Roof cleaners and building caretakers need to wash roofs and gutters without scaffolding or anyone climbing up. They need a roof cleaning spray drone: an unmanned aircraft that carries a pressure-washer jet and lifts its own supply hose from a pump on the ground. It works in its own spray, in full sun, with people nearby, so one fault must not drop it on them.

The maker is a small drone workshop building 50 a year. That volume does not pay for moulds, and the shop does not work carbon fibre. It is a middle-priced professional tool: cost matters, but after safety.

| Need | Target or limit |
|---|---|
| Hanging hose, 11 mm outside, G1/4 end | 20 m, 3 kg filled |
| Jet | 8 L/min at 100 bar |
| Jet direction, set in flight | level to 45° down |
| Flight with the whole hose | 10 min |
| Mass without the hanging hose | at most 12.5 kg |
| Full thrust over weight, hose included | at least 1.7 |
| One motor stopped | still hovers |
| Span over opposite blade tips | at most 1,450 mm |
| Height | at most 700 mm |
| Emergency descent, independent of main power | at most 7.5 m/s |
| Level landing | 3 times its weight |
| Landing without power | spray gear stays off the ground |
| Hose caught on a gutter | 100 N sideways |
| Hose change | by hand, no tools |
| Batteries | must suit the owner's XT90 chargers |
| Surroundings | spray from all sides, 5 to 35 °C |

**Design reasoning**

**1. What the numbers ask for**

At the limits the aircraft flies at 12.5 + 3 = 15.5 kg, or 152 N. I estimate 10.9 kg empty, so 13.9 kg or 136 N with the hose. The jet pushes back with 0.133 kg/s × 141 m/s = 19 N. A landing at three times the limit weight puts 3 × 12.5 × 9.81 / 2 = 184 N on each of two skids.

**2. Eight rotors on four arms**

Four large rotors would be simplest, but losing one loses a corner. Eight rotors in a flat ring survive that. With 406 mm propellers, however, the ring spans 1,467 mm even with the tips touching, which is over the limit. I stack them in pairs on four arms, with motors 450 mm from the centre: 900 + 406 = 1,306 mm.

A rotor gives 40 N at 7,500 rpm and a pair loses about a sixth, so all eight lift 8 × 40 × 5/6 = 267 N. With one motor stopped, its partner's share is 136 / 4 = 34 N. At the rear the hose, about 150 mm behind the centre, adds 30 × 150 / (4 × 318) = 3.5 N. It has 40 N, which leaves little for steering. So the flight controller must shift 10 N each from this arm and the opposite one to the other two; this spares the leads too.

**3. Arms and centre frame**

The arms are 16 × 1 mm tubes in 7075 aluminium. A pair's 67 N acts 272 mm outside the clamp. That is 18 N m on a section modulus of 166 mm³, or 109 MPa.

The centre frame is milled from 20 mm plate in 6061, with a 2.5 mm floor, ribs and four horns. Each tube lies on a horn, is clocked by a pin, and is pinched by a socket with four M3 screws. Two identical halves clamp the tube at the motors. Each half has threads on one side and clearance holes on the other, so one piece serves above and below.

**4. A lance that tilts around its own water supply**

A fixed jet would need the whole aircraft to pitch 45°, and then it cannot hover. So the lance tilts. Water enters the hub along the tilt axis through a swivel elbow, so no stiff pressurised hose bends beside the servo. The lance's line passes through the pivot, so the recoil puts no torque on the servo.

- Level, the jet is 690 mm ahead of the centre, 168 mm beyond the blade tips. At 45° down it comes back level with them.
- The 1.2 mm bore passes 8 L/min at 100 bar with a discharge coefficient of 0.83.
- The 12 × 2 mm stainless pipe sees about 29 MPa mean hoop stress at its thread root.
- The lance's weight makes an estimated 1.4 N m. A spring of 42 to 80 N on about 25 mm offsets it, leaving the servo about 1 N m of its rated 3.
- Without power the lance should float 9 to 16° down, depending on the spray line's length. It touches the ground at 21°.

**5. Holding the hose**

The hose enters behind the centre, clear of the tilt head. With the lance level, the recoil's nose-down moment offsets part of the hose's nose-up one. A plug nipple seals on an O-ring and a sprung stainless fork holds it; drawing the yellow grip frees it. Pressure on the 12 mm seal gives 1,130 N, which the prongs take on 24 mm². A swivel below lets the hose turn.

A snag of 100 N at the end of the hose fitting has a 115 mm lever to the nipple's lock groove. That gives 151 MPa bending, plus 25 MPa from pressure. Type 316 yields at about 200 MPa, a small margin, so the nipple is of duplex steel 1.4462 (2205), which yields at 450 MPa. The same snag makes 19 N m at the tray, and a 106 mm aluminium bar spreads it toward the tray's walls.

I leave out a breakaway: a loose hose at 100 bar would whip among the people below. The price is that a snagged hose holds the aircraft. A servo too weak to draw the fork under pressure must free the hose once the pump is off and the valve has let the pressure out through the jet; its drive, and where the hose falls, are to be worked out.

**6. Power**

Hovering with the hose takes about 2,400 W, or 108 A at 22.2 V. A single pack would put all of that through one XT90, beyond even its 90 A short rating. Two 10 Ah packs share it at 54 A each. Ten minutes use 400 of their 444 Wh.

The packs slide into a folded tray in 2 mm 5052 sheet under the frame. Eight 50 A speed controllers lie on thermal pads on the frame's floor, which carries their heat away. The power board sits above them, with the flight controller and radios on a deck over it.

**7. Coming down after a failure**

A 6 m² parachute stands in a canister at the tail. The canister's rim is 11 mm higher than the satellite receiver and hides only the lowest sky behind it. A spring throws the parachute: (111 + 7) / 2 N × 0.17 m = 10 J. At the end of that stroke the piston's cup stands 8 mm out of the canister. A separate receiver with its own cell stops the motors and shuts the water, then turns a small servo off the sear that holds the spring.

The bridle's four legs pull on 4 mm pins in the arm sockets, so the 680 N opening load bypasses the canister. On one pin in double shear that is 27 MPa.

**8. Legs**

The fitted hose end hangs 297 mm below the frame. Legs splayed 14° put the skids' underside at 360 mm and the track at 324 mm. The 18 × 1 mm leg carries 184 N × 69 mm = 12.7 N m at its socket, or 59 MPa.

**9. Making fifty a year**

- Milled 6061: frame, sockets, motor mounts, cheeks, inlet block. Outlines stay open to the cutter and internal corners are rounded.
- Laser-cut: motor plates, tail plate, lock fork; also the tray, which is then folded.
- Sawn and drilled in jigs: arms, legs, canister.
- Nylon powder printing in PA12: cover, bulkheads, leg sockets, lance covers except a PVC sleeve. No moulds, and ribs and hollows cost little.
- Routed phenolic laminate: deck and pack gate.
- Turned stainless: hose nipple and jet.
- Bought: motors, propellers, controllers, servos, valve, swivels, packs, canopy.

**10. Wires and water**

Motor leads run inside the arms. Pack leads rise through sealed grommets. A foam gasket seals the cover's foot, its vents have water-repellent mesh, and the frame's floor has drain holes. The solenoid valve is normally closed, so lost power stops the jet.

**11. Assembly and service**

1. Fit pins, grommets, gasket and tail plate to the frame.
2. Build the arms with their motors; clamp them on the horns.
3. Fit speed controllers, carrier and power board; solder the leads.
4. Build the spray line and bolt it under the tray. The tilt head's screws pass slots, because the rigid line's length varies.
5. Hang the tray; fit legs and deck.
6. Cock and pack the parachute.
7. Seal the lance pipe into the hub and pressure-test it; then fit its covers and jet.
8. Slide in the packs; fit cover, propellers and hose.

For service, the packs come out behind one thumb screw, the jet unscrews, and the cover, once the parachute's bridle is freed from it, lifts and slides forward under the satellite receiver.

**12. Check against the brief**

| Target | Verdict |
|---|---|
| Hose, 20 m and 3 kg | met: 267 N thrust for a second, then about 190 N, against 136 N; the swivel takes its G1/4 end |
| Jet | met by calculation: 8 L/min at 100 bar; the pump must add about 9 bar for the hose's loss and 2 bar for 20 m of height |
| Direction | missed: the lance tilts 0 to 45°, with stops, but against the recoil the aircraft leans arctan(19 / 136) = 8° forward; stop and spring must allow 8° above level |
| 10 min | not shown: 90% of the charge by estimate, which leaves little reserve; larger packs are to be worked out and tested |
| Mass | 10.9 kg estimated, before the larger packs and canopy; to be weighed |
| Thrust ratio | 1.96, or 1.75 at the mass limit, for a second only; then 90 A per pack leaves about 136 × (90 / 54)^(2/3) = 190 N, or 1.4, which misses 1.7 until the second XT90s lift that limit |
| One motor stopped | enough thrust at 13.9 kg; control to be tested |
| Span | met: 1,306 mm, limit 1,450 |
| Height | met: 293 + 360 = 653 mm, limit 700 |
| Descent | not shown: √(152 / (0.6 × 0.8 × 6)) = 7.3 m/s at the mass limit, with a plain round canopy's drag coefficient of 0.8; 5 m² would give 8.0 m/s; at 35 °C a coefficient of 0.75 gives 7.7 m/s, over the 7.5 allowed, so a larger canopy and its canister must be worked out; to be tested |
| Landing | leg at 59 MPa; printed joints to be tested |
| Landing without power | 9 to 16° by estimate, against 21°, where the spring has about 0.3 N m to turn the servo's gears; gear friction to be tested, and a stronger spring fitted if they stick; missed under the parachute |
| Snag | 176 MPa in the nipple, against a yield of 450 MPa; to be tested; the aircraft can't yet free itself |
| Hose change | met for a hose with its own swivel and nipple; fitting these to a bare hose takes spanners |
| XT90 | missed: it fits the chargers, but 54 A exceeds its continuous 45 A; each pack needs two, at 27 A each, whose place on the tray and leads to the power board are to be worked out |
| Spray, 5 to 35 °C | the XT90s outside the cover need sealing; to be tested |
| 50 a year, middle price | no moulds needed; not costed |

Weak spots that remain:

- The packs are in parallel without a fuse, so they must be equally charged. Each needs a fuse and an ideal diode, still to be sized. If one pack drops out, the other is held to 90 A, short of the hover's 108 A; its second XT90 must carry the rest.
- The speed controllers are soldered in, which slows a repair.
- The motor leads carry full current only for seconds.
- To land, the lance must be less than 20° down. With the skids 1 m over the ground, the flight controller shuts the water, raises the lance to level in 0.75 s and sinks at no more than 0.5 m/s. So the aircraft can't spray from lower than 1 m over a roof. This is to be tested.
- A parachute landing is harder than the legs are sized for. They fold and the spray gear strikes the ground: will the buyer accept that? The packs need a drop test.
- The tray's tabs need a load test for the 5 g of an opening parachute.

The model that follows doesn't yet have the lance's 8° above level, the larger packs and canopy, the servo that frees the hose, the packs' second XT90s, the seals of all the XT90s, or the packs' fuses and ideal diodes. All hold up its release, as does the buyer's answer on the parachute landing.

design.py (build123d, millimetres) builds the pieces and their assembly, and ends with product, the parts list, where each made piece names the folder of its shop programs. Its other words: bodies: what moves as one, the first standing still; joins: how the copies of a body hold; joints: a tree, each at 0 in the pose drawn; after: joints that move first; holds_by: the pair that keeps a setting, or hand, or load; loose: taken away before the rest moves; stops: copies that meet at the end of a range; followers: pushed along until they touch; springs: their two ends; cables: drawn only; order: each copy with the way it comes from, and how far; show: about six seconds of the product at work; stands: false if it is held, hung or bolted down; comes_out: pulls right out; carries: the load of its use; yearly: how many are made in a year; spec: the ratings, loads, sizes and flows of such a product; drives: what moves each axis; tools: tool points with their payload; balances: it walks, flies, swims or balances; harnesses: wires and cables with their ends, holds and runs, cut to length. Part 1 of 4:

FILE: design.py
"""Hose-fed roof cleaning drone: eight rotors in coaxial pairs, a tilting lance and a parachute."""

import math

from build123d import *


# The aircraft's frame: x to its right, y forward, z up from the underside of the centre frame.
HOVER = 920  # of that face over the ground

# Centre frame
FRAME_HALF, FRAME_DIAGONAL = 116, 118
FLOOR, RIM, RIM_WALL, PAD = 2.5, 10, 4, 6
HORN_TIP, HORN_TOP, HORN_RISE = 178, 19, 12
HORN_ROOT_HALF, HORN_TIP_HALF = 20, 11
NICHE_HALF, NICHE_Y = 38, -91
GROMMET_HOLE = 17
RIB_X, RIB_Y, PAD_X, PAD_HALF = (73.2, 78.2), (83.5, 90.5), 63, 22.5  # four ribs from horn to horn
POCKET_R = 4.5
ARM_ANGLES = (45, 135, 225, 315)  # front right, front left, rear left, rear right
SIDES = (1, -1)
CORNERS = ((1, 1), (-1, 1), (-1, -1), (1, -1))
TRAY_SCREWS = [(68 * a, 36 * b) for a, b in CORNERS]  # payload mounting, four M4
LEG_BOLTS = [(x, 17 * s) for x in (69, 97) for s in SIDES]
LEG_SCREWS = [(x * s, y * s) for s in SIDES for x, y in LEG_BOLTS]
CARRIER_SCREWS = [(40, 0), (0, 40), (-40, 0), (0, -40)]
SPACERS = [(24 * a, 66 * b) for a, b in CORNERS]
GROMMETS = [(89 * a, 38 * b) for a, b in CORNERS]
COVER_SCREWS = [(107 * a, 44 * b) for a, b in CORNERS]
TAIL_BOLTS = [(x * s, y) for x, y in ((40, -78), (50, -96)) for s in SIDES]
AIR_INLET_Y, AIR_INLET_D, MESH_T = 100, 10, 0.3
AIR_INLETS = [(17 * k, AIR_INLET_Y) for k in range(-2, 3)]
DRAIN_D = 3  # every field of the floor drains
DRAINS = [(x * a, y * b) for x, y in ((66, 76), (84, 68), (60, 95)) for a, b in CORNERS] + [(108 * s, 0) for s in SIDES]

MOTOR_RADIUS, ARM_Z = 450, 26
ARM_D, TUBE_WALL = 16, 1
ARM_ROOT, ARM_LENGTH, ARM_PIN = 108, 310, 136
SOCKET_ROOT, SOCKET_GAP, SOCKET_HIGH, SOCKET_LOW = 118.5, 0.5, 51, 36
SOCKET_SCREWS = [(x, 11.5 * s) for x in (126, 146) for s in SIDES]
SOCKET_SEAT, SOCKET_THREAD, ARM_PIN_DEPTH = 36, 9, 7.5
BRIDLE_PIN_Z, BRIDLE_PIN_D, BRIDLE_PIN_L = 41, 4, 24  # a leg of the parachute's bridle is looped round a pin in each socket
BRIDLE_BORE = BRIDLE_PIN_D - 0.01  # a press fit for an ISO 2338 m6 pin
BRIDLE_POCKET_L, BRIDLE_POCKET_W, BRIDLE_POCKET_Z = 18, 6.4, 35.5
MOUNT_HALF_L, MOUNT_HALF_W, MOUNT_T, MOUNT_CORNER = 36, 26, 10, 8
CLAMP_END, CLAMP_HALF_W, CLAMP_RELIEF = -65, 15, 0.3
CLAMP_SCREWS_X, CLAMP_SCREW_Y = (-58, -44), 11.5
KEY_X, KEY_HOLE = sum(CLAMP_SCREWS_X) / 2, 2.1  # a screw through each half clocks the motors on the tube
DRAIN_HALF, DRAIN_DEPTH = 19, 1
PLATE_T = 2
PLATE_SCREWS = [(29 * a, 17.5 * b) for a, b in CORNERS]
LEAD_SLOT_X, LEAD_SLOT_HALF = (-29, -13.5), 7

# Rotors
MOTOR_D, MOTOR_H, ADAPTER_TOP = 48, 30, 38
MOTOR_PCD = 25  # standard motor base, four M3
MOTOR_SCREWS = [(MOTOR_PCD / 2 * math.cos(math.radians(a)), MOTOR_PCD / 2 * math.sin(math.radians(a))) for a in ARM_ANGLES]
MOTOR_BEARINGS_Z, BELL_WALL = (1.5, 18), 1.7
PROP_RADIUS, PROP_PITCH, PROP_HUB_D, PROP_HUB_H, DRIVE_PINS = 203, 140, 22, 8, 12
BLADE = [(5, 13, 6), (22, 20, 5), (44, 33, 4), (70, 41, 3.4), (100, 40, 2.8), (130, 35, 2.3), (160, 27, 1.8), (185, 19, 1.4), (PROP_RADIUS, 8, 1)]  # radius, chord, thickness
PROP_ANGLES = (30, -60, -125, -25, -130, -88, -30, 100)  # upper and lower of each arm
ROTOR_HANDS = (1, -1, -1, 1, 1, -1, -1, 1)  # 1 turns anticlockwise seen from above
SPINNER_D, SPINNER_H, SPINNER_THREAD, SPINNER_DRILL, SPINNER_HOLE_Z = 13, 24, 9, 12, 17
SPINNER_NOSE = [(SPINNER_D / 2, 7), (1.5, SPINNER_H)]
SPINNER_NOSE_R = 35

# Cover: height, half width, front, rear, front and rear corner cuts
COVER_WALL = 1.8
GASKET_T, GASKET_FREE = 1, 1.5  # squeezed, and as cut
COVER_ROWS = [(RIM + GASKET_T, 115, 115, 115, 64.5, 64.5), (62, 115, 115, 115, 64.5, 64.5), (90, 60, 58, 88, 22, 5), (122, 54, 6, 85, 12, 4)]
COVER_DROPS = (0, 0.5, 0.7, 1)  # of the inner face at each row, in walls
VENT_D, VENT_PITCH, VENT_ROWS = 5.5, 9.4, (95.5, 102.5, 109.5, 116.5)
CABLE_SLOT_X, CABLE_SLOT_HALF, CABLE_SLOT_TOP, CABLE_Z = 27, 6, 40, 30

# Electronics
ESC_FROM, ESC_L, ESC_W, ESC_H, ESC_OFFSET = 26, 42, 20, 9, 11
PAD_T, PAD_FREE = 1.2, 1.5  # squeezed, and as sold
CARRIER_Z, CARRIER_T = FLOOR + PAD_T + ESC_H, 2.5
BOARD_Z, BOARD_T, BOARD_HALF = 21, 2.0, 50
BOARD_SCREWS = [(22.5 * a, 22.5 * b) for a, b in CORNERS]  # standard 45 mm square
INLET_X, INLET_PITCH, INLET_HOLE = 44.5, 9, 4.2
OUTLET_RADIUS, OUTLET_PITCH, OUTLET_HOLE = 43, 4.2, 2.2
BOARD_SOCKETS = {"J11": (-6.5, 44), "J12": (10, 44), "J13": (-11, 35), "J14": (12, 35), "J15": (10, -44), "J16": (-10, -44), "J17": (0, -44)}
SPACER_D, SPACER_L, SPACER_THREAD = 6, 42, 8
DECK_Z, DECK_T = RIM + SPACER_L, 2
DECK_TOP = DECK_Z + DECK_T
DAMPERS, DAMPER_H = [(16 * a, 26 * b) for a, b in CORNERS], 8
PILOT_SIZE, PILOT_Z = (44, 64, 15), DECK_TOP + DAMPER_H
RADIO_SIZE, RADIO_AT = (30, 50, 12), (-66, -4)
RECEIVER_SIZE, RECEIVER_AT = (26, 16, 8), (68, 26)
TERMINATOR_SIZE, TERMINATOR_AT = (24, 34, 10), (70, -12)
CELL_SIZE, CELL_AT = (17, 44, 12), (42, -17)

# Battery tray
TRAY_HALF, TRAY_Z, TRAY_T, TRAY_BEND, TRAY_CORNER = 60, -104, 2, 2, 3
TRAY_REAR, TRAY_FRONT, TAB_END, TAB_W = -125, 100, 75, 20
PACK_SIZE, PACK_X, PACK_Z, PACK_REAR = (52, 200, 66), 27.5, -86, -122
BAY_W, BAY_H, BAY_LEAD = 54.5, 70, 2  # room for a warm or aged pack
BAY_X = PACK_X + (BAY_W - PACK_SIZE[0]) / 2
BUFFER_SIZE, BUFFER_SQUEEZED = (40, 20, 10), 7  # foam keeps each pack against the gate, the middle kerb and the rails
SIDE_BUFFER_SIZE, ROOF_BUFFER_SIZE, ROOF_BUFFERS_Y = (20, 50, 6), (40, 8, 6), (-99, 75)
REAR_BULKHEAD_T, FRONT_BULKHEAD_T, BULKHEAD_TOP, FRONT_BULKHEAD_Y, PACK_GRIP = 28, 20, -8, 68, 16
BULKHEAD_SCREWS = [(y, z) for y in (PACK_REAR + (PACK_GRIP + REAR_BULKHEAD_T) / 2, FRONT_BULKHEAD_Y + FRONT_BULKHEAD_T / 2) for z in (-91, -12)]
GATE_T, GATE_H, GATE_HALF, GATE_SCREW = 3, 24, 52, (14, -91)
GATE_STEM_HALF, GATE_EAR_Z, GATE_LIFT, GATE_THREAD = 44, -89.5, 3, 6  # its ears hang in two hooks
PLUG_X, PLUG_Y, PLUG_Z = 68, -100, -48
HOLDER_L, FLANGE_T, FLANGE_SCREWS = 38, 2.5, [(15 * s, 0) for s in SIDES]  # XT90 panel socket
HOLDER_SCREWS = [(PLUG_Y + 30, PLUG_Z + 20 * s) for s in SIDES]

# Camera
CAMERA_AT = (-59, 101, -46)
CAMERA_BOLTS = [(94, CAMERA_AT[2] + 14 * s) for s in SIDES]
CAMERA_PLUG = (-6, 15)

# Landing gear
LEG_D, LEG_X, LEG_LEAN, LEG_REACH = 18, 75, 14, 360
LEG_TOP, LEG_LENGTH, LEG_SOCKET_L = 20, 330, 74
LEG_PINCH = (-19, -66)
LEG_CROSS_BOLT = 38  # over the skid's axis
SKID_D, SKID_LENGTH, SKID_SHIFT, CAP_DEPTH = 12, 380, 6, 14
SENSOR_DOWN = 281  # along the left leg

# Parachute
CAN_Y, CAN_D, CAN_WALL, CAN_Z, CAN_LENGTH = -128, 68, 1, 44, 213
TAIL_T = 3
FOOT_D, FOOT_BORE, FOOT_FLOOR, FOOT_BOSS, FOOT_SPIGOT = 61, 54, 4, 12, 12
FOOT_VENT_ANGLES, FOOT_VENT_W, FOOT_VENT_H = (30, 90, 150), 20, 26  # let the air in behind the piston, and the rain out
FOOT_SCREWS = [(8.5 * a, 8.5 * b) for a, b in CORNERS]
CAN_SCREW_ANGLES, CAN_SCREW_Z = (30, 150, 210, 330), 6
SPRING_D, SPRING_WIRE, SPRING_COILS, SPRING_FITTED, SPRING_FREE = 40.5, 2.4, 10, 44, 226  # 111 N cocked, 7 N at the end of the stroke, 10 J
PISTON_Z, LEDGE_Z, PISTON_WAIST, CUP_TOP, CUP_WALL = 9, 16, 23.7, 95, 1.2
SEAR_PIVOT, SEAR_TAIL, SEAR_W, SEAR_SWING = (-34, 7), -31, 10, 19  # the sear bears the spring, and leans on the servo's horn with 30 N
LATCH_Z, LATCH_T, LATCH_OFFSET, RELEASE = 38, 3, 46, 90
RELEASE_EAR_Z, RELEASE_SCREWS_X = 54, (-19.5, 8.5)
EJECT = 170
BRIDLE_D, BRIDLE_NOTCH_X, BRIDLE_NOTCH_W, BRIDLE_NOTCH_H = 3, 25, 6, 15  # the slack legs enter the canister by two notches, and lift out of them
SWITCH_Z, SWITCH_L, SWITCH_W = 147, 50, 20
PUCK_AHEAD, PUCK_Z, PUCK_D, PUCK_H = 92, 229, 74, 17

# Aerials: video under the front left arm; flight termination under the front right one
AERIAL_ARMS = (1, 0)
AERIAL_D, AERIAL_Z, AERIAL_FROM, AERIAL_TO = 13, 2, 184, 365
SADDLE_FROM, SADDLE_TO = 259, 306
AERIAL_TIES = (SADDLE_FROM + 4, SADDLE_TO - 4)

# Spray line; G1/4 ports to ISO 228
G14, G14_PITCH, G14_CORE, PORT_THREAD, PORT_DRILL, WATERWAY = 13.16, 1.337, 11.8, 13, 16, 6
STUD, RING_T = 12, 1.5  # a fitting's thread, and the sealing ring under its shoulder
FEED_Z, HOSE_Y, HOSE_LEAN, HOSE_D = -124, -130, 12, 11
BLOCK_HALF, BLOCK_FRONT, BLOCK_DROP = 11, -100, 64
BLOCK_SCREWS = [(0, -117), (0, -106.5)]
ANCHOR_L, ANCHOR_W, ANCHOR_T = 106, 25, 6  # a bar that leads the hose's pull to the tray's walls
ANCHOR_SCREWS = [(47 * a, PACK_REAR + ANCHOR_W / 2 + 6.5 * b) for a, b in CORNERS]
COUPLING_D, COUPLING_DEPTH, SEAL_HEIGHT = 12, 27, 19
LOCK_D, LOCK_DEPTH, SEAL_LEAD = 14, 11, 3  # the wider mouth lets the O-ring pass the fork's slots, and an 18 degree cone leads it in
FORK_Z, FORK_T, FORK_PLAY, FORK_GAP, FORK_TRAVEL = 4, 3, 0.2, 10, 12
LOCK_SPRING_D, LOCK_SPRING_WIRE, LOCK_SPRING_COILS, LOCK_SPRING_FITTED, LOCK_SPRING_FREE = 6, 0.6, 10, 22, 28  # 4 N shut, 13 N open
NIPPLE_D, NIPPLE_L = 19, 7
SWIVEL_D, SWIVEL_L, SWIVEL_HEX = 20, 30, 7.5
HOUSING_HALF, HOUSING_SCREWS = 23, [(-119, -143), (-108, -139)]
VALVE_D, VALVE_REAR, VALVE_FRONT = 40, -86, 8
SADDLES_Y, SADDLE_BOLT_X, SADDLE_GAP = (-52, -6), 31, 0.4
LINK_D, LINK_WALL, LINK_BEND, LINK_Y = 8, 1, 16, 30  # cutting ring fittings to ISO 8434-1, 8 L
ELBOW_SEAT, UNION_SEAT, UNION_NUT = 14, 10, 15
JET_D = 1.2  # 8 L/min at 100 bar, with a discharge coefficient of 0.83

# Lance, from its pivot
PIVOT_Y, PIVOT_Z, TILT = 110, -138, 45
HUB_D, HUB_HALF, HUB_FLAT, JOURNAL_D, JOURNAL_PLAY = 36, 14, 15.5, 18, 0.08
BUSH_D, BUSH_FLANGE_D, BUSH_FLANGE = 22, 27, 1.8
CHEEK_X, CHEEK_T, CHEEK_R = 16, 8, 20
CHEEK_OUT = CHEEK_X + CHEEK_T
CHEEK_SCREWS_Y = (-36, -18)
CHEEK_SLOT_W, CHEEK_SLOT_L = 4.5, 6.5  # in the tray, fore and aft: the tilt head is screwed on where the rigid spray line puts it
STOP_RADIUS, STOP_ANGLE = 22.5, 39.6
STOP_BARS = [(-STOP_RADIUS * math.cos(math.radians(STOP_ANGLE)), s * STOP_RADIUS * math.sin(math.radians(STOP_ANGLE))) for s in SIDES]
SERVO_SCREWS = [(y, 5 * s) for y in (14.5, -33.5) for s in SIDES]  # standard servo case, 48 x 10
SERVO_MOUNT_T, HORN_PINS, HORN_PIN_DEPTH = 14, 11, 5
PIN_BORE, PIN_BORE_DEPTH = 3.05, HORN_PIN_DEPTH + 0.5  # the two pins sit tight in the servo's horn and slip into the hub
ELBOW_X, ELBOW_PORT = 50, 20
BALANCE_D, BALANCE_WIRE, BALANCE_COILS, BALANCE_FREE = 12, 1.6, 31, 69  # 42 to 80 N: without power the lance floats 10 degrees down, and the ground is at 21
POST_X, POST_LEAN, POST_GROOVE, POST_NECK, POST_THREAD, TRAY_POST = -6, TILT / 2, 9.5, 3.2, 8, (-13, 14)
POST_SEAT_D, POST_SEAT_DEPTH = 10, 0.5  # the post's collar stands on a spot face of the hub
GUARD_R, GUARD_REAR, GUARD_FRONT, GUARD_SCREWS = 24, 53, 67, [(20 * s, 60) for s in SIDES]
PIPE_D, PIPE_WALL, PIPE_FROM, PIPE_LENGTH, PIPE_THREAD = 12, 2, 3.5, 560, 12  # M12 x 1 at both ends
PIPE_PASS_R = PIPE_D / 2 + 0.2
CRADLE_END, COLLAR_END, NOZZLE_FROM, NOZZLE_END = 82, 138, 384, 578
NOZZLE_SEAMS = [(25, 18.1), (41, 19.8), (121, 18.3)]  # place, and radius at the root
SLEEVE_D, SLEEVE_WALL, SLEEVE_LAP = 20, 1.5, 12
JET_FROM, JET_L, JET_HEAD_D = PIPE_FROM + PIPE_LENGTH - PIPE_THREAD, 28, 16
JET_SEAL_T, JET_SEAL_FREE = 4, 5  # squeezed, and as sold
JET_SEAL_D, JET_SEAL_WALL = 10, 2  # the washer lies in a pocket of the jet, whose rim stops on the pipe's end
NOZZLE_FLOAT = 3  # room behind the jet, into which the plastic covers grow when warm

ADD, CUT = Mode.ADD, Mode.SUBTRACT
UP, DOWN = (0, 0, 1), (0, 0, -1)


def sin(degrees):
    return math.sin(math.radians(degrees))


def cos(degrees):
    return math.cos(math.radians(degrees))


def facing(point, way):
    """A place whose z axis points that way."""
    return Location(Plane(origin=point, z_dir=way))


BODY = Pos(0, 0, HOVER)
ARMS = [BODY * Rot(0, 0, a) for a in ARM_ANGLES]
MOUNTS = [arm * Pos(MOTOR_RADIUS, 0, ARM_Z) * Rot(flip, 0, 0) for arm in ARMS for flip in (0, 180)]
MOTORS = [mount * Pos(0, 0, MOUNT_T + PLATE_T) for mount in MOUNTS]
ROTORS = [motor * Rot(0, 0, SIDES[k % 2] * (PROP_ANGLES[k] - ARM_ANGLES[k // 2])) for k, motor in enumerate(MOTORS)]
PROPS = [rotor * Pos(0, 0, ADAPTER_TOP + PROP_HUB_H / 2) * Rot(180 * (k % 2), 0, 0) for k, rotor in enumerate(ROTORS)]
ESCS = [arm * Pos(ESC_FROM, s * ESC_OFFSET, FLOOR + PAD_T) for arm in ARMS for s in SIDES]
FLANKS = [BODY, BODY * Rot(0, 0, 180)]
LEG_AXIS = Pos(LEG_X, 0, 0) * Rot(0, -LEG_LEAN, 0)
LEGS = [flank * LEG_AXIS for flank in FLANKS]
SKIDS = [BODY * Pos(s * (LEG_X + LEG_REACH * sin(LEG_LEAN)), SKID_SHIFT, -LEG_REACH * cos(LEG_LEAN)) for s in SIDES]
SENSOR = BODY * Pos(-LEG_X - SENSOR_DOWN * sin(LEG_LEAN), 0, -SENSOR_DOWN * cos(LEG_LEAN))
PLUGS = [BODY * Pos(s * PLUG_X, PLUG_Y, PLUG_Z) * Rot(0, 90 - 90 * s, 0) for s in SIDES]
CAMERA = BODY * Pos(*CAMERA_AT)
CAN = BODY * Pos(0, CAN_Y, 0)
PUCK = CAN * Pos(0, PUCK_AHEAD, PUCK_Z)
FEED = BODY * Pos(0, HOSE_Y, FEED_Z)
MOUTH = Rot(-HOSE_LEAN, 0, 0) * Pos(0, 0, -BLOCK_DROP)
HOSE = FEED * MOUTH
LANCE = BODY * Pos(0, PIVOT_Y, PIVOT_Z)
ALONG_X, ALONG_Y = Rot(0, 90, 0), Rot(-90, 0, 0)
SWIVEL = HOSE * Pos(0, 0, -NIPPLE_L - RING_T)
HOSE_END = SWIVEL * Pos(0, 0, -SWIVEL_L - SWIVEL_HEX - RING_T)
LINK = BODY * Pos(0, LINK_Y, FEED_Z) * Rot(0, math.degrees(math.atan2(FEED_Z - PIVOT_Z, ELBOW_X)), 0)
LINK_ACROSS, LINK_ALONG = math.hypot(ELBOW_X, FEED_Z - PIVOT_Z), PIVOT_Y - ELBOW_PORT - LINK_Y
SEALING_RINGS = [*[BODY * Pos(0, y, FEED_Z) * ALONG_Y for y in (BLOCK_FRONT, VALVE_REAR - RING_T, VALVE_FRONT)], LANCE * Pos(ELBOW_X, -ELBOW_PORT - RING_T, 0) * ALONG_Y,
                 LANCE * Pos(CHEEK_OUT, 0, 0) * ALONG_X, SWIVEL, HOSE_END]
POST_WAY = Vector(0, -sin(POST_LEAN), cos(POST_LEAN))
POST_FOOT = Vector(POST_X, 0, 0) + POST_WAY * (HUB_D / 2 - POST_SEAT_DEPTH)
POSTS = [LANCE * facing(POST_FOOT, POST_WAY), BODY * facing((*TRAY_POST, TRAY_Z), DOWN)]
HOOKS = [(post * Pos(0, 0, POST_GROOVE)).position for post in POSTS]
HOOK_REACH = (POST_NECK + BALANCE_WIRE) / 2
BALANCE_FITTED = round(HOOK_REACH + (HOOKS[0] - HOOKS[1]).length + HOOK_REACH / cos(POST_LEAN), 1)
BALANCE = Location(Plane(HOOKS[1], x_dir=(HOOKS[0] - HOOKS[1]).cross(Vector(UP)), z_dir=HOOKS[0] - HOOKS[1])) * Pos(0, 0, -HOOK_REACH)
STOP_WAY = Vector(0, -cos(TILT / 2), -sin(TILT / 2))


# Features, each added to or cut from the piece that is being built


def prism(points, low, high, plane=Plane.XY, mode=ADD, radius=0):
    with BuildSketch(plane.offset(low)) as outline:
        Polygon(*points, align=None)
        if radius:
            fillet(outline.vertices(), radius)
    extrude(outline.sketch, amount=high - low, dir=plane.z_dir, mode=mode)


def block(xs, ys, zs, mode=ADD, radius=0, plane=Plane.XY):
    (x0, x1), (y0, y1) = sorted(xs), sorted(ys)
    prism([(x0, y0), (x1, y0), (x1, y1), (x0, y1)], *sorted(zs), plane, mode, radius)


def rounds(spots, d, low, high, plane=Plane.XY, mode=ADD):
    with BuildSketch(plane.offset(min(low, high))) as circles:
        with Locations(*spots):
            Circle(d / 2)
    extrude(circles.sketch, amount=abs(high - low), dir=plane.z_dir, mode=mode)


def holes(spots, d, low, high, plane=Plane.XY):
    rounds(spots, d, low, high, plane, CUT)


def disc(d, low, high, plane=Plane.XY):
    rounds([(0, 0)], d, low, high, plane)


def bore(d, low, high, plane=Plane.XY):
    holes([(0, 0)], d, low, high, plane)


def turned(profile, plane=Plane.XY, mode=ADD):
    """Revolves (radius, height) points about the plane's normal."""
    with BuildSketch(Plane(plane.location * Plane.XZ.location)) as half:
        Polygon(*profile, align=None)
    revolve(half.sketch, Axis(plane.origin, plane.z_dir), mode=mode)


def hexagon(across, low, high, plane=Plane.XY, mode=ADD):
    r = across / 2 / cos(30)
    prism([(r * cos(a), r * sin(a)) for a in range(0, 360, 60)], low, high, plane, mode)


def both(half):
    return (-half, half)


def mirrored(points):
    """A closed outline from its half above the x axis."""
    return points + [(x, -y) for x, y in reversed(points)]


def spun(points, angle):
    return [(x * cos(angle) - y * sin(angle), x * sin(angle) + y * cos(angle)) for x, y in points]


SIDE = Plane.YZ  # sketches in y and z, along x
AHEAD = Plane(origin=(0, 0, 0), x_dir=(0, 0, 1), z_dir=(0, 1, 0))  # sketches in z and x, along y


# Airframe

HORN = mirrored([(HORN_TIP, HORN_TIP_HALF), (FRAME_DIAGONAL, HORN_ROOT_HALF)])


def frame_outline():
    """The octagon with its horns and the niche for the parachute, anticlockwise from the right side."""
    corner, points = FRAME_DIAGONAL * math.sqrt(2) - FRAME_HALF, []
    for angle in ARM_ANGLES:
        if angle == ARM_ANGLES[-1]:
            points += [(-NICHE_HALF, -FRAME_HALF), (-NICHE_HALF, NICHE_Y), (NICHE_HALF, NICHE_Y), (NICHE_HALF, -FRAME_HALF)]
        points += spun([(FRAME_HALF, corner)], angle - 45) + spun(HORN[2:] + HORN[:2], angle) + spun([(corner, FRAME_HALF)], angle - 45)
    return points


def frame_pockets():
    """Outline and bottom of each field between the rim and the ribs."""
    (x0, x1), (y0, y1), niche = RIB_X, RIB_Y, NICHE_HALF + RIM_WALL
    edge, slant = FRAME_HALF - RIM_WALL, (FRAME_DIAGONAL - RIM_WALL) * math.sqrt(2)
    near, far = (TRAY_SCREWS[0][1] + y for y in both(5))
    bay = [(x0, -y0), (x0, -far), (PAD_X, -far), (PAD_X, far), (x0, far), (x0, y0)]
    fields = [(bay + spun(bay, 180), FLOOR), ([(y1 - slant, y1), (slant - y1, y1), (slant - edge, edge), (edge - slant, edge)], FLOOR)]
    for s in SIDES:
        right = [(mirrored([(x0, near), (PAD_X - 10, near)]), PAD), (mirrored([(edge, near), (x1, near)]), PAD),
                 *[([(x1, t * PAD_HALF), (edge, t * PAD_HALF), (edge, t * (slant - edge)), (x1, t * (slant - x1))], FLOOR) for t in SIDES],
                 ([(niche, -y1), (niche, -edge), (slant - edge, -edge), (slant - y1, -y1)], FLOOR)]
        fields += [([(s * x, y) for x, y in outline], bottom) for outline, bottom in right]
    return fields


def make_centre_frame():
    with BuildPart() as frame:
        prism(frame_outline(), 0, HORN_TOP, radius=POCKET_R)
        with BuildSketch(Plane.XY.offset(RIM)):
            Rectangle(2 * SOCKET_ROOT, 2 * SOCKET_ROOT, rotation=45)
        extrude(amount=HORN_TOP, mode=CUT)
        for outline, bottom in frame_pockets():
            prism(outline, bottom, RIM, mode=CUT, radius=POCKET_R)
        rounds(CARRIER_SCREWS + SPACERS, 9, FLOOR, RIM)
        for angle in ARM_ANGLES:
            turn = Rot(0, 0, angle)
            prism([(FRAME_DIAGONAL, 0), (HORN_TIP, 0), (HORN_TIP, HORN_RISE)], -30, 30, Plane(turn * Plane.XZ.location), CUT)
            holes([(0, ARM_Z)], ARM_D, SOCKET_ROOT - 1, HORN_TIP + 1, Plane(turn * SIDE.location))
            holes(spun(SOCKET_SCREWS, angle), 3, HORN_TOP - SOCKET_THREAD, HORN_TOP)
            holes(spun(SOCKET_SCREWS, angle), 2.5, HORN_TOP - SOCKET_THREAD - 1.5, HORN_TOP)
            holes(spun([(ARM_PIN, 0)], angle), 3, HORN_TOP - ARM_PIN_DEPTH, HORN_TOP)
        holes(TRAY_SCREWS, 4, 0, RIM)
        holes(CARRIER_SCREWS, 3, 0, RIM)
        holes(SPACERS + COVER_SCREWS, 3.4, 0, RIM)
        holes(LEG_SCREWS + TAIL_BOLTS, 4.5, 0, RIM)
        holes(GROMMETS, GROMMET_HOLE, 0, FLOOR)
        holes(AIR_INLETS, AIR_INLET_D, 0, FLOOR)
        holes(DRAINS, DRAIN_D, 0, PAD)
    return frame.part


SOCKET_HOLES = [(x - SOCKET_ROOT, y) for x, y in SOCKET_SCREWS]
BRIDLE_HOLE = (BRIDLE_PIN_Z - ARM_Z, ARM_PIN - SOCKET_ROOT)


def make_arm_socket():
    """On the tube's axis, from its inner end outward."""
    length, base = HORN_TIP - SOCKET_ROOT, HORN_TOP + SOCKET_GAP - ARM_Z
    high, low = SOCKET_HIGH - ARM_Z, SOCKET_LOW - ARM_Z
    with BuildPart() as socket:
        prism(mirrored([(length, HORN_TIP_HALF), (0, HORN_ROOT_HALF)]), base, high, radius=1.5)
        prism([(0, high), (length, low), (length, high)], -30, 30, Plane.XZ, CUT)
        bore(ARM_D, 0, length, SIDE)
        block((0, length), both(ARM_D / 2), (base, 0), CUT)
        holes(SOCKET_HOLES, 6.2, SOCKET_SEAT - ARM_Z, high)
        holes(SOCKET_HOLES, 3.4, base, high)
        block([BRIDLE_HOLE[1] + x for x in both(BRIDLE_POCKET_L / 2)], both(BRIDLE_POCKET_W / 2), (BRIDLE_POCKET_Z - ARM_Z, high), CUT, 3.1)
        holes([BRIDLE_HOLE], BRIDLE_BORE, -BRIDLE_PIN_L / 2, HORN_ROOT_HALF, AHEAD)
    return socket.part


def tube(d, wall, length):
    with BuildPart() as stock:
        disc(d, 0, length)
        bore(d - 2 * wall, 0, length)
    return stock.part


KEY_HOLE_Z = MOTOR_RADIUS + KEY_X - ARM_ROOT


def make_arm_tube():
    with BuildPart() as arm:
        add(tube(ARM_D, TUBE_WALL, ARM_LENGTH))
        holes([(0, ARM_PIN - ARM_ROOT)], 3.1, 0, ARM_D, SIDE)
        holes([(0, KEY_HOLE_Z)], KEY_HOLE, -ARM_D, ARM_D, SIDE)
    return arm.part


def make_wire_bush():
    """Keeps the motor leads off the edge of the arm's tube"""
    r = ARM_D / 2 - TUBE_WALL - 0.15
    with BuildPart() as bush:
        turned([(r - 1, 5), (r - 1, -0.5), (r - 0.3, -1.2), (r + 0.8, -1.2), (r + 0.8, 0), (r, 0), (r, 5)])
    return bush.part


MOUNT_OUTLINE = [(MOUNT_HALF_L, MOUNT_HALF_W - MOUNT_CORNER), (MOUNT_HALF_L - MOUNT_CORNER, MOUNT_HALF_W), (MOUNT_CORNER - MOUNT_HALF_L, MOUNT_HALF_W)]


def make_mount_half():
    """Two of these, face to face, pinch the tube; each has its threads on one side and its clearance holes on the other."""
    neck = MOUNT_CORNER - MOUNT_HALF_L - (MOUNT_HALF_W - CLAMP_HALF_W)
    with BuildPart() as half:
        prism(mirrored(MOUNT_OUTLINE + [(neck, CLAMP_HALF_W), (CLAMP_END, CLAMP_HALF_W)]), 0, MOUNT_T, radius=4.5)
        prism(mirrored([(32, 8), (18, 23), (-18, 23), (-29, 11)]), 0, MOUNT_T, mode=CUT, radius=4.5)
        bore(ARM_D, CLAMP_END, -20, SIDE)
        block((CLAMP_END, -DRAIN_HALF), both(MOUNT_HALF_W), (0, CLAMP_RELIEF), CUT)
        block(both(DRAIN_HALF), both(MOUNT_HALF_W), (0, DRAIN_DEPTH), CUT)
        holes(PLATE_SCREWS + [(x, -CLAMP_SCREW_Y) for x in CLAMP_SCREWS_X], 3, 0, MOUNT_T)
        holes([(x, CLAMP_SCREW_Y) for x in CLAMP_SCREWS_X], 3.4, 0, MOUNT_T)
        holes([(KEY_X, 0)], 2, 0, MOUNT_T)
        holes([(KEY_X, s * (CLAMP_HALF_W + 2.5)) for s in SIDES], 9, 0, MOUNT_T)
    return half.part


def make_motor_plate():
    with BuildPart() as plate:
        prism(mirrored(MOUNT_OUTLINE + [(-MOUNT_HALF_L, MOUNT_HALF_W - MOUNT_CORNER)]), 0, PLATE_T, radius=4.5)
        block(LEAD_SLOT_X, both(LEAD_SLOT_HALF), (0, PLATE_T), CUT, 3)
        bore(10, 0, PLATE_T)
        holes(PLATE_SCREWS + MOTOR_SCREWS, 3.4, 0, PLATE_T)
    return plate.part


def make_spinner_nut():
    r = SPINNER_D / 2
    with BuildPart() as spinner:
        with BuildSketch(Plane.XZ):
            with BuildLine():
                Polyline(SPINNER_NOSE[1], (0, SPINNER_H), (0, 0), (r, 0), SPINNER_NOSE[0])
                RadiusArc(*SPINNER_NOSE, -SPINNER_NOSE_R)
            make_face()
        revolve(axis=Axis.Z)
        bore(6, 0, SPINNER_THREAD)
        bore(5, 0, SPINNER_DRILL)
        holes([(0, SPINNER_HOLE_Z)], 2.5, -r, r, SIDE)  # for a tommy bar
    return spinner.part


def cover_body(inset):
    sections = []
    for k, (z, half, front, rear, front_cut, rear_cut) in enumerate(COVER_ROWS):
        x, f, r = half - inset, front - inset, inset - rear
        a, b = (cut - inset * (2 - math.sqrt(2)) for cut in (front_cut, rear_cut))
        right = [(x - b, r), (x, r + b), (x, f - a), (x - a, f)]
        drop = inset * COVER_DROPS[k]
        sections.append(Face(Wire.make_polygon([(u, v, z - drop) for u, v in right + [(-u, v) for u, v in reversed(right)]])))
    with BuildPart() as shape:
        loft(sections, ruled=True)
        block(both(NICHE_HALF + 1 + inset), (-FRAME_HALF - 10, NICHE_Y + 1 + inset), (0, 130), CUT, 4.5 + inset)
    return shape.part


def make_cover():
    with BuildPart() as cover:
        add(cover_body(0))
        add(cover_body(COVER_WALL), mode=CUT)
        rounds(COVER_SCREWS, 9, FLOOR, RIM + 12)
        for x, y in COVER_SCREWS:
            block((x, math.copysign(FRAME_HALF - 2, x)), (y - 3, y + 3), (RIM + 2, RIM + 12))
        holes(COVER_SCREWS, 4, FLOOR, FLOOR + 8)
        holes([(z, VENT_PITCH * (k - 4.5)) for z in VENT_ROWS for k in range(10)], VENT_D, NICHE_Y, NICHE_Y + 12, AHEAD)
        for angle in ARM_ANGLES:
            across = Plane(Rot(0, 0, angle) * SIDE.location)
            block(both(ARM_D / 2 + 0.6), (0, ARM_Z), (FRAME_DIAGONAL - 6, FRAME_DIAGONAL), CUT, plane=across)
            holes([(0, ARM_Z)], ARM_D + 1.2, FRAME_DIAGONAL - 6, FRAME_DIAGONAL, across)
        for s in SIDES:
            block((0, CABLE_SLOT_TOP), [s * CABLE_SLOT_X + x for x in both(CABLE_SLOT_HALF)], (NICHE_Y, NICHE_Y + 5), CUT, 5, AHEAD)
    return cover.part


def make_cover_gasket():
    """Closed-cell foam on the frame's rim"""
    _, half, _, _, cut, _ = COVER_ROWS[0]
    with BuildPart() as gasket:
        for inset, mode in ((-0.9, ADD), (3, CUT)):
            edge, corner, niche = half - inset, half - cut - inset * (math.sqrt(2) - 1), 1 + inset
            right = [(NICHE_HALF + niche, NICHE_Y + niche), (NICHE_HALF + niche, -edge), (corner, -edge), (edge, -corner), (edge, corner), (corner, edge)]
            prism(right + [(-x, y) for x, y in reversed(right)], 0, GASKET_FREE, mode=mode, radius=3.5)
    return gasket.part


def make_cable_gate():
    """Stays on the frame with its wires, and shuts a slot of the cover"""
    with BuildPart() as gate:
        block((RIM + GASKET_FREE, CABLE_SLOT_TOP - 0.3), both(CABLE_SLOT_HALF - 0.3), (1, 4.2), plane=AHEAD)
        fillet(gate.edges().filter_by(Axis.Y).group_by(Axis.Z)[-1], 4.7)
        block(both(CABLE_SLOT_HALF + 1.5), (3.4, 4.2), (RIM + GASKET_FREE, CABLE_SLOT_TOP + 2))
        block(both(CABLE_SLOT_HALF + 1.5), (4.2, 7), (RIM, CABLE_SLOT_TOP + 2))
        block((CABLE_Z - 6, CABLE_Z + 6), both(4), (0, 8), CUT, 3, AHEAD)
    return gate.part


def make_vent_mesh():
    """Behind the cover's vents"""
    (y0, z0), (y1, z1) = [(COVER_WALL - COVER_ROWS[k][3], COVER_ROWS[k][0] - COVER_WALL * COVER_DROPS[k]) for k in (2, 3)]
    wall = [(y0 + (y1 - y0) * (z - z0) / (z1 - z0), z) for z in (VENT_ROWS[0] - 5.5, VENT_ROWS[-1] + 3.5)]
    with BuildPart() as mesh:
        prism(wall + [(y + MESH_T, z) for y, z in reversed(wall)], *both(48), SIDE)
    return mesh.part


# Electronics bay


def make_board_carrier():
    """Presses the speed controllers on their pads and insulates the power board from the frame."""
    reach, half, drop = ESC_FROM + 24, ESC_OFFSET + ESC_W / 2, RIM - CARRIER_Z
    with BuildPart() as carrier:
        prism([p for a in ARM_ANGLES for p in spun([(reach, -half - 2.3), (reach, half + 2.3)], a)], 0, CARRIER_T, radius=3)
        for angle in ARM_ANGLES:
            for s in SIDES:
                block((reach - 12, reach - 3), (s * (half + 0.3), s * (half + 2.3)), (-4, 0), plane=Plane(Rot(0, 0, angle)))
        rounds(CARRIER_SCREWS, 9, drop, 0)
        rounds(BOARD_SCREWS, 7.5, CARRIER_T, BOARD_Z - CARRIER_Z)
        bore(44, 0, CARRIER_T)
        holes(CARRIER_SCREWS, 3.4, drop, CARRIER_T)
        holes(BOARD_SCREWS, 2.3, 0, BOARD_Z - CARRIER_Z)
    return carrier.part


BOARD_OUTLINE = [p for a in range(0, 360, 45) for p in spun([(BOARD_HALF, BOARD_HALF * sin(22.5) / cos(22.5))], a)]


def make_power_board():
    with BuildPart() as board:
        prism(BOARD_OUTLINE, 0, BOARD_T)
        holes(BOARD_SCREWS, 3.2, 0, BOARD_T)
        holes([(a * INLET_X, b * INLET_PITCH / 2) for a, b in CORNERS], INLET_HOLE, 0, BOARD_T)
        holes([p for angle in ARM_ANGLES for p in spun([(OUTLET_RADIUS, a * ESC_OFFSET + b * OUTLET_PITCH) for a, b in CORNERS], angle)], OUTLET_HOLE, 0, BOARD_T)
    return board.part


def tapped_bar(length):
    with BuildPart() as bar:
        disc(SPACER_D, 0, length)
        for end, way in ((0, 1), (length, -1)):
            bore(3, end, end + way * SPACER_THREAD)
            bore(2.5, end, end + way * (SPACER_THREAD + 2))
    return bar.part


def make_deck_spacer():
    return tapped_bar(SPACER_L)


def make_deck():
    with BuildPart() as deck:
        prism(mirrored([(85, 38), (34, 73), (-34, 73), (-85, 38)]), 0, DECK_T, radius=6)
        for s in SIDES:
            block(both(20), (s * 38, s * 60), (0, DECK_T), CUT, 5)
        block((-48, -28), (-6, 40), (0, DECK_T), CUT, 5)
        holes(SPACERS + DAMPERS, 3.4, 0, DECK_T)
    return deck.part


# Battery tray

SADDLE_BOLTS = [(s * SADDLE_BOLT_X, y) for y in SADDLES_Y for s in SIDES]
CHEEK_SCREWS = [(s * (CHEEK_X + CHEEK_T / 2), PIVOT_Y + y) for s in SIDES for y in CHEEK_SCREWS_Y]
TRAY_FLOOR_HOLES = [(SADDLE_BOLTS + ANCHOR_SCREWS + [TRAY_POST], 4.5), (BLOCK_SCREWS, 5.5), (GUARD_SCREWS, 3.4)]
TRAY_WALL_HOLES = {1: BULKHEAD_SCREWS + HOLDER_SCREWS, -1: BULKHEAD_SCREWS + HOLDER_SCREWS + CAMERA_BOLTS}
TRAY_INSIDE, TRAY_FLOOR = TRAY_HALF - TRAY_T, TRAY_Z + TRAY_T
TRAY_WALL_TOP = -5


def make_tray():
    outer = TRAY_BEND + TRAY_T
    with BuildPart() as tray:
        block((TRAY_Z, 20), both(TRAY_HALF), (TRAY_REAR, TRAY_FRONT), ADD, outer, AHEAD)
        block((TRAY_FLOOR, 30), both(TRAY_INSIDE), (TRAY_REAR, TRAY_FRONT), CUT, TRAY_BEND, AHEAD)
        block(both(TAB_END), (TRAY_REAR, TRAY_FRONT), (TRAY_WALL_TOP, 30), CUT)
        for x, y in TRAY_SCREWS:
            s = math.copysign(1, x)
            with BuildSketch(AHEAD.offset(y - TAB_W / 2)) as tab:
                Polygon((TRAY_WALL_TOP, s * TRAY_INSIDE), (0, s * TRAY_INSIDE), (0, s * TAB_END), (-TRAY_T, s * TAB_END), (-TRAY_T, s * TRAY_HALF), (TRAY_WALL_TOP, s * TRAY_HALF), align=None)
                fillet(tab.vertices().sort_by_distance((0, s * TRAY_INSIDE))[0], outer)
                fillet(tab.vertices().sort_by_distance((-TRAY_T, s * TRAY_HALF))[0], TRAY_BEND)
            extrude(amount=TAB_W, dir=(0, 1, 0))
        short = tray.edges().filter_by(lambda e: abs(e.length - TRAY_T) < 1e-3)
        fillet([e for e in short if abs(e.center().X) > TAB_END - 1 or (e.center().Z > TRAY_WALL_TOP - 1 and not TRAY_REAR + 1 < e.center().Y < TRAY_FRONT - 1)], TRAY_CORNER)
        holes(TRAY_SCREWS, 4.5, -TRAY_T, 0)
        for spots, d in TRAY_FLOOR_HOLES:
            holes(spots, d, TRAY_Z, TRAY_FLOOR)
        with BuildSketch(Plane.XY.offset(TRAY_Z)):
            with Locations(*CHEEK_SCREWS):
                SlotOverall(CHEEK_SLOT_L, CHEEK_SLOT_W, rotation=90)
        extrude(amount=TRAY_T, mode=CUT)
        for s, spots in TRAY_WALL_HOLES.items():
            holes(spots, 3.4, s * TRAY_INSIDE, s * TRAY_HALF, SIDE)
    return tray.part


def make_anchor_bar():
    with BuildPart() as bar:
        block(both(ANCHOR_L / 2), (PACK_REAR, PACK_REAR + ANCHOR_W), (0, ANCHOR_T))
        holes(BLOCK_SCREWS, 5.5, 0, ANCHOR_T)
        holes(ANCHOR_SCREWS, 4, 0, ANCHOR_T)
    return bar.part


BAY_TOP, BAY_END, BUFFER_Z = PACK_Z + BAY_H, PACK_REAR + PACK_SIZE[1] + BUFFER_SQUEEZED, PACK_Z + PACK_SIZE[2] / 2


def bulkhead(thickness, depth, roof_from, screw_y):
    """A frame round the two bays, whose floor, roof and sides all have a lead-in."""
    run = 2.5 * BAY_LEAD
    bay = [(0, PACK_Z - BAY_LEAD), (run, PACK_Z), (depth, PACK_Z), (depth, BAY_TOP), (roof_from + run / 2, BAY_TOP), (roof_from, BAY_TOP + BAY_LEAD), (-1, BAY_TOP + BAY_LEAD)]
    with BuildPart() as wall:
        block((TRAY_FLOOR, BULKHEAD_TOP), both(TRAY_INSIDE), (0, thickness), ADD, 2.5, AHEAD)
        for s in SIDES:
            left, right = (s * BAY_X + x for x in both(BAY_W / 2))
            prism(bay, left, right, SIDE, CUT)
            prism([(left - 0.5, 0), (right + 0.5, 0), (right, run), (left, run)], PACK_Z, BAY_TOP, mode=CUT)
            holes([(screw_y, z) for _, z in BULKHEAD_SCREWS[:2]], 2.3, s * (TRAY_INSIDE - 10), s * TRAY_INSIDE, SIDE)
    return wall.part


def make_front_bulkhead():
    with BuildPart() as wall:
        add(bulkhead(FRONT_BULKHEAD_T, BAY_END - FRONT_BULKHEAD_Y, 0, BULKHEAD_SCREWS[-1][0] - FRONT_BULKHEAD_Y))
        for a, b in CORNERS:
            block((BUFFER_Z + b * 11, BUFFER_Z + b * 30), (a * PACK_X - 22, a * PACK_X + 22), (0, FRONT_BULKHEAD_T), CUT, 6, AHEAD)
        for zs in ((TRAY_FLOOR - 4, PACK_Z - 4), (BAY_TOP + 3.5, BULKHEAD_TOP + 4)):
            block(zs, both(46), (0, FRONT_BULKHEAD_T), CUT, 3, AHEAD)
    return wall.part


def make_rear_bulkhead():
    """Open over and under the end of each pack, for finger and thumb."""
    x, z = GATE_SCREW
    slot = GATE_T + 0.3
    with BuildPart() as wall:
        add(bulkhead(REAR_BULKHEAD_T, REAR_BULKHEAD_T, PACK_GRIP, BULKHEAD_SCREWS[0][0] - PACK_REAR))
        block(both(TRAY_INSIDE), (0, PACK_GRIP), (PACK_Z + 12, BULKHEAD_TOP), CUT)
        for s in SIDES:
            block((s * (GATE_STEM_HALF + 0.3), s * (TRAY_INSIDE - 2.5)), (-slot - 3, 0), (TRAY_FLOOR + ANCHOR_T + 0.3, GATE_EAR_Z + GATE_LIFT))
            block((0, s * (GATE_HALF + 0.3)), (-slot, 0), (GATE_EAR_Z - 0.3, PACK_Z), CUT)
            block((s * 20, s * 42), (-8, PACK_GRIP), (TRAY_FLOOR, PACK_Z), CUT, 6)
        block(both(ANCHOR_L / 2 + 0.3), (0, REAR_BULKHEAD_T), (TRAY_FLOOR, TRAY_FLOOR + ANCHOR_T + 0.3), CUT)
        block(both(6), (0, REAR_BULKHEAD_T), (TRAY_FLOOR, TRAY_FLOOR + ANCHOR_T + 3.3), CUT)
        block((z - 2.7, PACK_Z + 3), (x - 2.7, x + 2.7), (0, GATE_THREAD), CUT, 2.6, AHEAD)
        holes([(z, x)], 5, 0, GATE_THREAD + 10, AHEAD)
    return wall.part


def make_pack_cradle():
    """Rails and kerbs that carry the packs from one bulkhead to the other"""
    ys, inner, outer = (PACK_REAR + REAR_BULKHEAD_T + 0.3, FRONT_BULKHEAD_Y - 0.3), BAY_X - BAY_W / 2, BAY_X + BAY_W / 2
    with BuildPart() as cradle:
        block(both(inner), ys, (TRAY_FLOOR, PACK_Z))
        for y in (-80, -20, 50):
            block(both(TRAY_INSIDE - 3), (y - 1.5, y + 1.5), (TRAY_FLOOR, PACK_Z - 2))
            block(both(TRAY_INSIDE - 3), (y - 4, y + 4), (TRAY_FLOOR, TRAY_FLOOR + 2))
            for s in SIDES:
                block((TRAY_FLOOR + 4, PACK_Z + 4), (s * 13, s * 44), (y - 1.5, y + 1.5), CUT, 4, AHEAD)
        for s in SIDES:
            for rail, kerb in (((0, inner + 10), (0, inner)), ((outer - 10, TRAY_INSIDE - 0.3), (outer, TRAY_INSIDE - 0.3))):
                block([s * x for x in rail], ys, (PACK_Z - 2, PACK_Z))
                block([s * x for x in kerb], ys, (PACK_Z, PACK_Z + 7))
    return cradle.part


GATE_HOLE = (GATE_SCREW[0], GATE_SCREW[1] - TRAY_FLOOR)


def make_pack_gate():
    """Its tapped hole keeps the waisted thumb screw."""
    ear = GATE_EAR_Z - TRAY_FLOOR
    right = [(GATE_STEM_HALF - 2, 0), (GATE_STEM_HALF - 2, ear), (GATE_HALF, ear), (GATE_HALF, GATE_H)]
    with BuildPart() as gate:
        prism(right + [(-x, y) for x, y in reversed(right)], 0, GATE_T, radius=2.2)
        holes([GATE_HOLE], 4, 0, GATE_T)
    return gate.part

def make_plug_holder():
    wall, spots = TRAY_HALF - PLUG_X, [(y - PLUG_Y, z - PLUG_Z) for y, z in HOLDER_SCREWS]
    with BuildPart() as holder:
        prism(mirrored([(HOLDER_L, 11), (12, 19.5), (FLANGE_T, 19.5)]), wall, 7.5, SIDE, radius=1)
        block((spots[0][0] - 7, spots[0][0] + 7), both(25), (wall, wall + 3), ADD, 4, SIDE)
        block(both(5.3), (0, 20.3), both(10.8), CUT)  # XT90 socket, 21 x 10
        block(both(4.2), (20, HOLDER_L), both(9.5), CUT)
        holes(FLANGE_SCREWS, 2.3, 0, 11, AHEAD)
        holes(spots, 3.4, wall, wall + 3, SIDE)
    return holder.part


def make_camera_housing():
    wall = -TRAY_HALF - CAMERA_AT[0]
    with BuildPart() as housing:
        prism([(0, -24), (32, -24), (44, -18), (44, 24), (0, 24)], -19, 19, SIDE, radius=2)
        block((-18, 2), both(20), (wall - 3, wall), ADD, 1.5, SIDE)
        block(both(15.2), (3, 44), (-16.2, 20.2), CUT)
        holes([CAMERA_PLUG], 14, -24, -16)
        holes([(y - CAMERA_AT[1], z - CAMERA_AT[2]) for y, z in CAMERA_BOLTS], 3.4, wall - 3, wall, SIDE)
        holes([(22, 10 * s) for s in SIDES], 3.4, 15, 19, SIDE)
    return housing.part


# Landing gear


def make_leg_socket():
    leg, across, r = Plane(LEG_AXIS), Plane(LEG_AXIS * SIDE.location), LEG_D / 2 + 0.1
    with BuildPart() as socket:
        turned([(0, 5), (13.5, 5), (13.5, 17 - LEG_SOCKET_L), (14.7, 16 - LEG_SOCKET_L), (14.7, 3 - LEG_SOCKET_L), (12, -LEG_SOCKET_L), (0, -LEG_SOCKET_L)], leg)
        prism([(-22, 0), (-12, -52), (12, -52), (22, 0)], -3, 3, across)
        prism([(LEG_X, 0), (103, 0), (103, -8), (100, -50), (LEG_X + 12, -50)], -3, 3, Plane.XZ)
        block((62, 104), both(23), (-9, 0), radius=5)
        block((-32, 0), (-LEG_SOCKET_L + 1, -LEG_SOCKET_L + 15), both(7), ADD, 4, across)
        block((40, 120), both(30), (0, 20), CUT)
        turned([(0, -LEG_TOP), (r, -LEG_TOP), (r, 1 - LEG_SOCKET_L), (r + 0.7, -LEG_SOCKET_L), (0, -LEG_SOCKET_L)], leg, CUT)
        block((-33, 0), (-LEG_SOCKET_L, -28), both(0.8), CUT, plane=across)
        holes([LEG_PINCH], 4.5, -8, 8, across)
        holes(LEG_BOLTS, 5, -9, 0)
    return socket.part


LEG_HOLE = LEG_CROSS_BOLT - (LEG_REACH - LEG_TOP - LEG_LENGTH)


def make_leg_tube():
    with BuildPart() as leg:
        add(tube(LEG_D, TUBE_WALL, LEG_LENGTH))
        holes([(0, LEG_HOLE)], 3.2, -LEG_D, LEG_D, SIDE)
    return leg.part


def make_skid_tube():
    return tube(SKID_D, TUBE_WALL, SKID_LENGTH)


def make_skid_tee():
    with BuildPart() as tee:
        turned([(0, -53), (9, -53), (11, -48), (11, 48), (9, 53), (0, 53)], AHEAD)
        turned([(0, 0), (9.5, 0), (12.5, 10), (12.5, 50), (11, 53), (0, 53)])
        prism([(-48, 6), (48, 6), (48, 10), (11, 49), (-11, 49), (-48, 10)], -3, 3, SIDE)
        bore(SKID_D + 0.2, -53, 53, AHEAD)
        bore(LEG_D + 0.2, LEG_REACH - LEG_TOP - LEG_LENGTH, 53)
        holes([(0, LEG_CROSS_BOLT)], 3.2, -13, 13, SIDE)
        for s in SIDES:
            holes([(0, LEG_CROSS_BOLT)], 9, s * 11.5, s * 13, SIDE)
    return tee.part


def skid_cap(bend, reach):
    """A collar on the skid's end with a round nose, bent up by that angle."""
    nose = Plane(Pos(0, 2, 0) * Rot(bend, 0, 0) * AHEAD.location)
    with BuildPart() as cap:
        turned([(0, -CAP_DEPTH), (9, -CAP_DEPTH), (10.5, 2 - CAP_DEPTH), (10.5, -5), (8.5, -2), (8.5, 4), (0, 4)], AHEAD)
        disc(15, 0, reach, nose)
        with Locations(nose.offset(reach)):
            Sphere(9)
        bore(SKID_D + 0.2, -CAP_DEPTH, 0, AHEAD)
    return cap.part


def make_skid_toe():
    return skid_cap(20, 26)


def make_skid_heel():
    return skid_cap(0, 10)


def make_sensor_bracket():
    leg = Plane(Rot(0, LEG_LEAN, 0))
    with BuildPart() as bracket:
        for z in (-10, 10):
            disc(LEG_D + 5, z - 3, z + 3, leg)
            block((6, 17), both(6), (z - 5, z + 1))
        block((16, 19), both(19), (-20, 16))
        block((16, 46), both(19), (13, 16), radius=1)
        bore(LEG_D + 0.2, -30, 30, leg)
        holes([(31, 13 * s) for s in SIDES], 3.4, 13, 16)
    return bracket.part


def make_aerial_saddle():
    with BuildPart() as saddle:
        block((0, SADDLE_TO - SADDLE_FROM), both(5.5), (AERIAL_Z - ARM_Z + 2, -6))
        bore(ARM_D, 0, SADDLE_TO - SADDLE_FROM, SIDE)
        holes([(0, AERIAL_Z - ARM_Z)], AERIAL_D, 0, SADDLE_TO - SADDLE_FROM, SIDE)
    return saddle.part


# Parachute, on the canister's axis


def make_tail_plate():
    right = [(16, -36), (36, -16), (38, 10), (57, 24), (57, 56)]
    with BuildPart() as plate:
        prism(right + [(-x, y) for x, y in reversed(right)], 0, TAIL_T, radius=6)
        holes([(x, y - CAN_Y) for x, y in TAIL_BOLTS], 4.5, 0, TAIL_T)
        holes(FOOT_SCREWS, 4.5, 0, TAIL_T)
    return plate.part


def make_canister_foot():
    r, spigot, top = FOOT_D / 2, CAN_D / 2 - CAN_WALL - 0.35, CAN_Z + FOOT_SPIGOT
    y, z = SEAR_PIVOT
    with BuildPart() as foot:
        turned([(0, 0), (r, 0), (r, CAN_Z - 10), (CAN_D / 2, CAN_Z - 7), (CAN_D / 2, CAN_Z), (spigot, CAN_Z), (spigot, top - 1), (spigot - 0.6, top), (0, top)])
        for x in RELEASE_SCREWS_X:
            prism([(-22, 14), (-LATCH_OFFSET - 6, 30), (-LATCH_OFFSET - 6, RELEASE_EAR_Z), (-LATCH_OFFSET + 6, RELEASE_EAR_Z), (-LATCH_OFFSET + 6, CAN_Z - 1), (-22, CAN_Z - 1)],
                  *sorted((x - math.copysign(2.3, x), x + math.copysign(3.5, x))), SIDE)
        prism([(-22, 0), (y - 5, 0), (y - 5, z + 5), (-22, z + 19)], *both(SEAR_W), SIDE)
        turned([(0, FOOT_BOSS), (16, FOOT_BOSS), (17, FOOT_FLOOR), (FOOT_BORE / 2, FOOT_FLOOR), (FOOT_BORE / 2, top - 4), (spigot - 1.4, top), (0, top)], mode=CUT)  # its funnel leads the piston in
        block(both(SEAR_W / 2 + 0.3), (-LATCH_OFFSET, -25), (z - 4.5, LATCH_Z + LATCH_T + 1.5), CUT)
        block((-17, 4.5), (-LATCH_OFFSET, SEAR_TAIL + 0.8), (LATCH_Z - 0.5, LATCH_Z + LATCH_T + 0.5), CUT)
        for angle in FOOT_VENT_ANGLES:
            block(both(FOOT_VENT_W / 2), (FOOT_FLOOR, FOOT_FLOOR + FOOT_VENT_H), (22, CAN_D / 2), CUT, 3, Plane(Rot(0, 0, angle) * SIDE.location))
        holes([SEAR_PIVOT], 3.1, *both(SEAR_W), SIDE)
        holes([(SEAR_TAIL - 2, LATCH_Z - 6)], 3.2, -r, r, SIDE)  # on the ground a safety pin stands here, behind the sear
        holes(FOOT_SCREWS, 5, 0, 10)
        bore(3, 0, FOOT_BOSS)  # for the piston's tether and its knot
        bore(9, 0, 7)
        holes([(x, -LATCH_OFFSET) for x in RELEASE_SCREWS_X], 1.7, RELEASE_EAR_Z - 7, RELEASE_EAR_Z)
        for angle in CAN_SCREW_ANGLES:
            holes([(0, CAN_Z + CAN_SCREW_Z)], 1.7, 20, CAN_D / 2, Plane(Rot(0, 0, angle) * SIDE.location))
    return foot.part


def make_sear():
    """Its hook lies far inboard of its pivot, so the spring throws it open against the ledge's friction as soon as the horn has left its tail."""
    (y, z), tip, top = SEAR_PIVOT, -PISTON_WAIST - 0.3, LATCH_Z + LATCH_T
    with BuildPart() as sear:
        prism([(y + 3.5, z), (y + 3.5, LEDGE_Z), (tip, LEDGE_Z), (tip, LEDGE_Z + 2.5), (SEAR_TAIL + 3.5, LEDGE_Z + 9), (SEAR_TAIL + 3.5, top), (SEAR_TAIL, top), (SEAR_TAIL, top - 13),
               (y - 3.5, LEDGE_Z), (y - 3.5, z)], *both(SEAR_W / 2), SIDE)
        rounds([SEAR_PIVOT], 7, *both(SEAR_W / 2), SIDE)
        block((y + 2.2, tip + 3), (LEDGE_Z - 4, LEDGE_Z), both(SEAR_W / 2), CUT, 1.7, SIDE)
        holes([SEAR_PIVOT], 3.1, *both(SEAR_W / 2), SIDE)
    return sear.part


def make_canister():
    with BuildPart() as can:
        add(tube(CAN_D, CAN_WALL, CAN_LENGTH))
        for angle in CAN_SCREW_ANGLES:
            holes([(0, CAN_SCREW_Z)], 2.4, 20, CAN_D, Plane(Rot(0, 0, angle) * SIDE.location))
        for s in SIDES:
            block((CAN_LENGTH - BRIDLE_NOTCH_H, CAN_LENGTH + 5), [s * BRIDLE_NOTCH_X + x for x in both(BRIDLE_NOTCH_W / 2)], (0, CAN_D), CUT, 2.95, AHEAD)
    return can.part


CROWN_Z, CROWN_T, CUP_R = FOOT_FLOOR + SPRING_FITTED, 3, CAN_D / 2 - CAN_WALL - 0.5
CUP_FLOOR = [(0, CROWN_Z + CROWN_T), (PISTON_WAIST - 1, CROWN_Z + CROWN_T), (CUP_R - CUP_WALL, CROWN_Z + 13)]
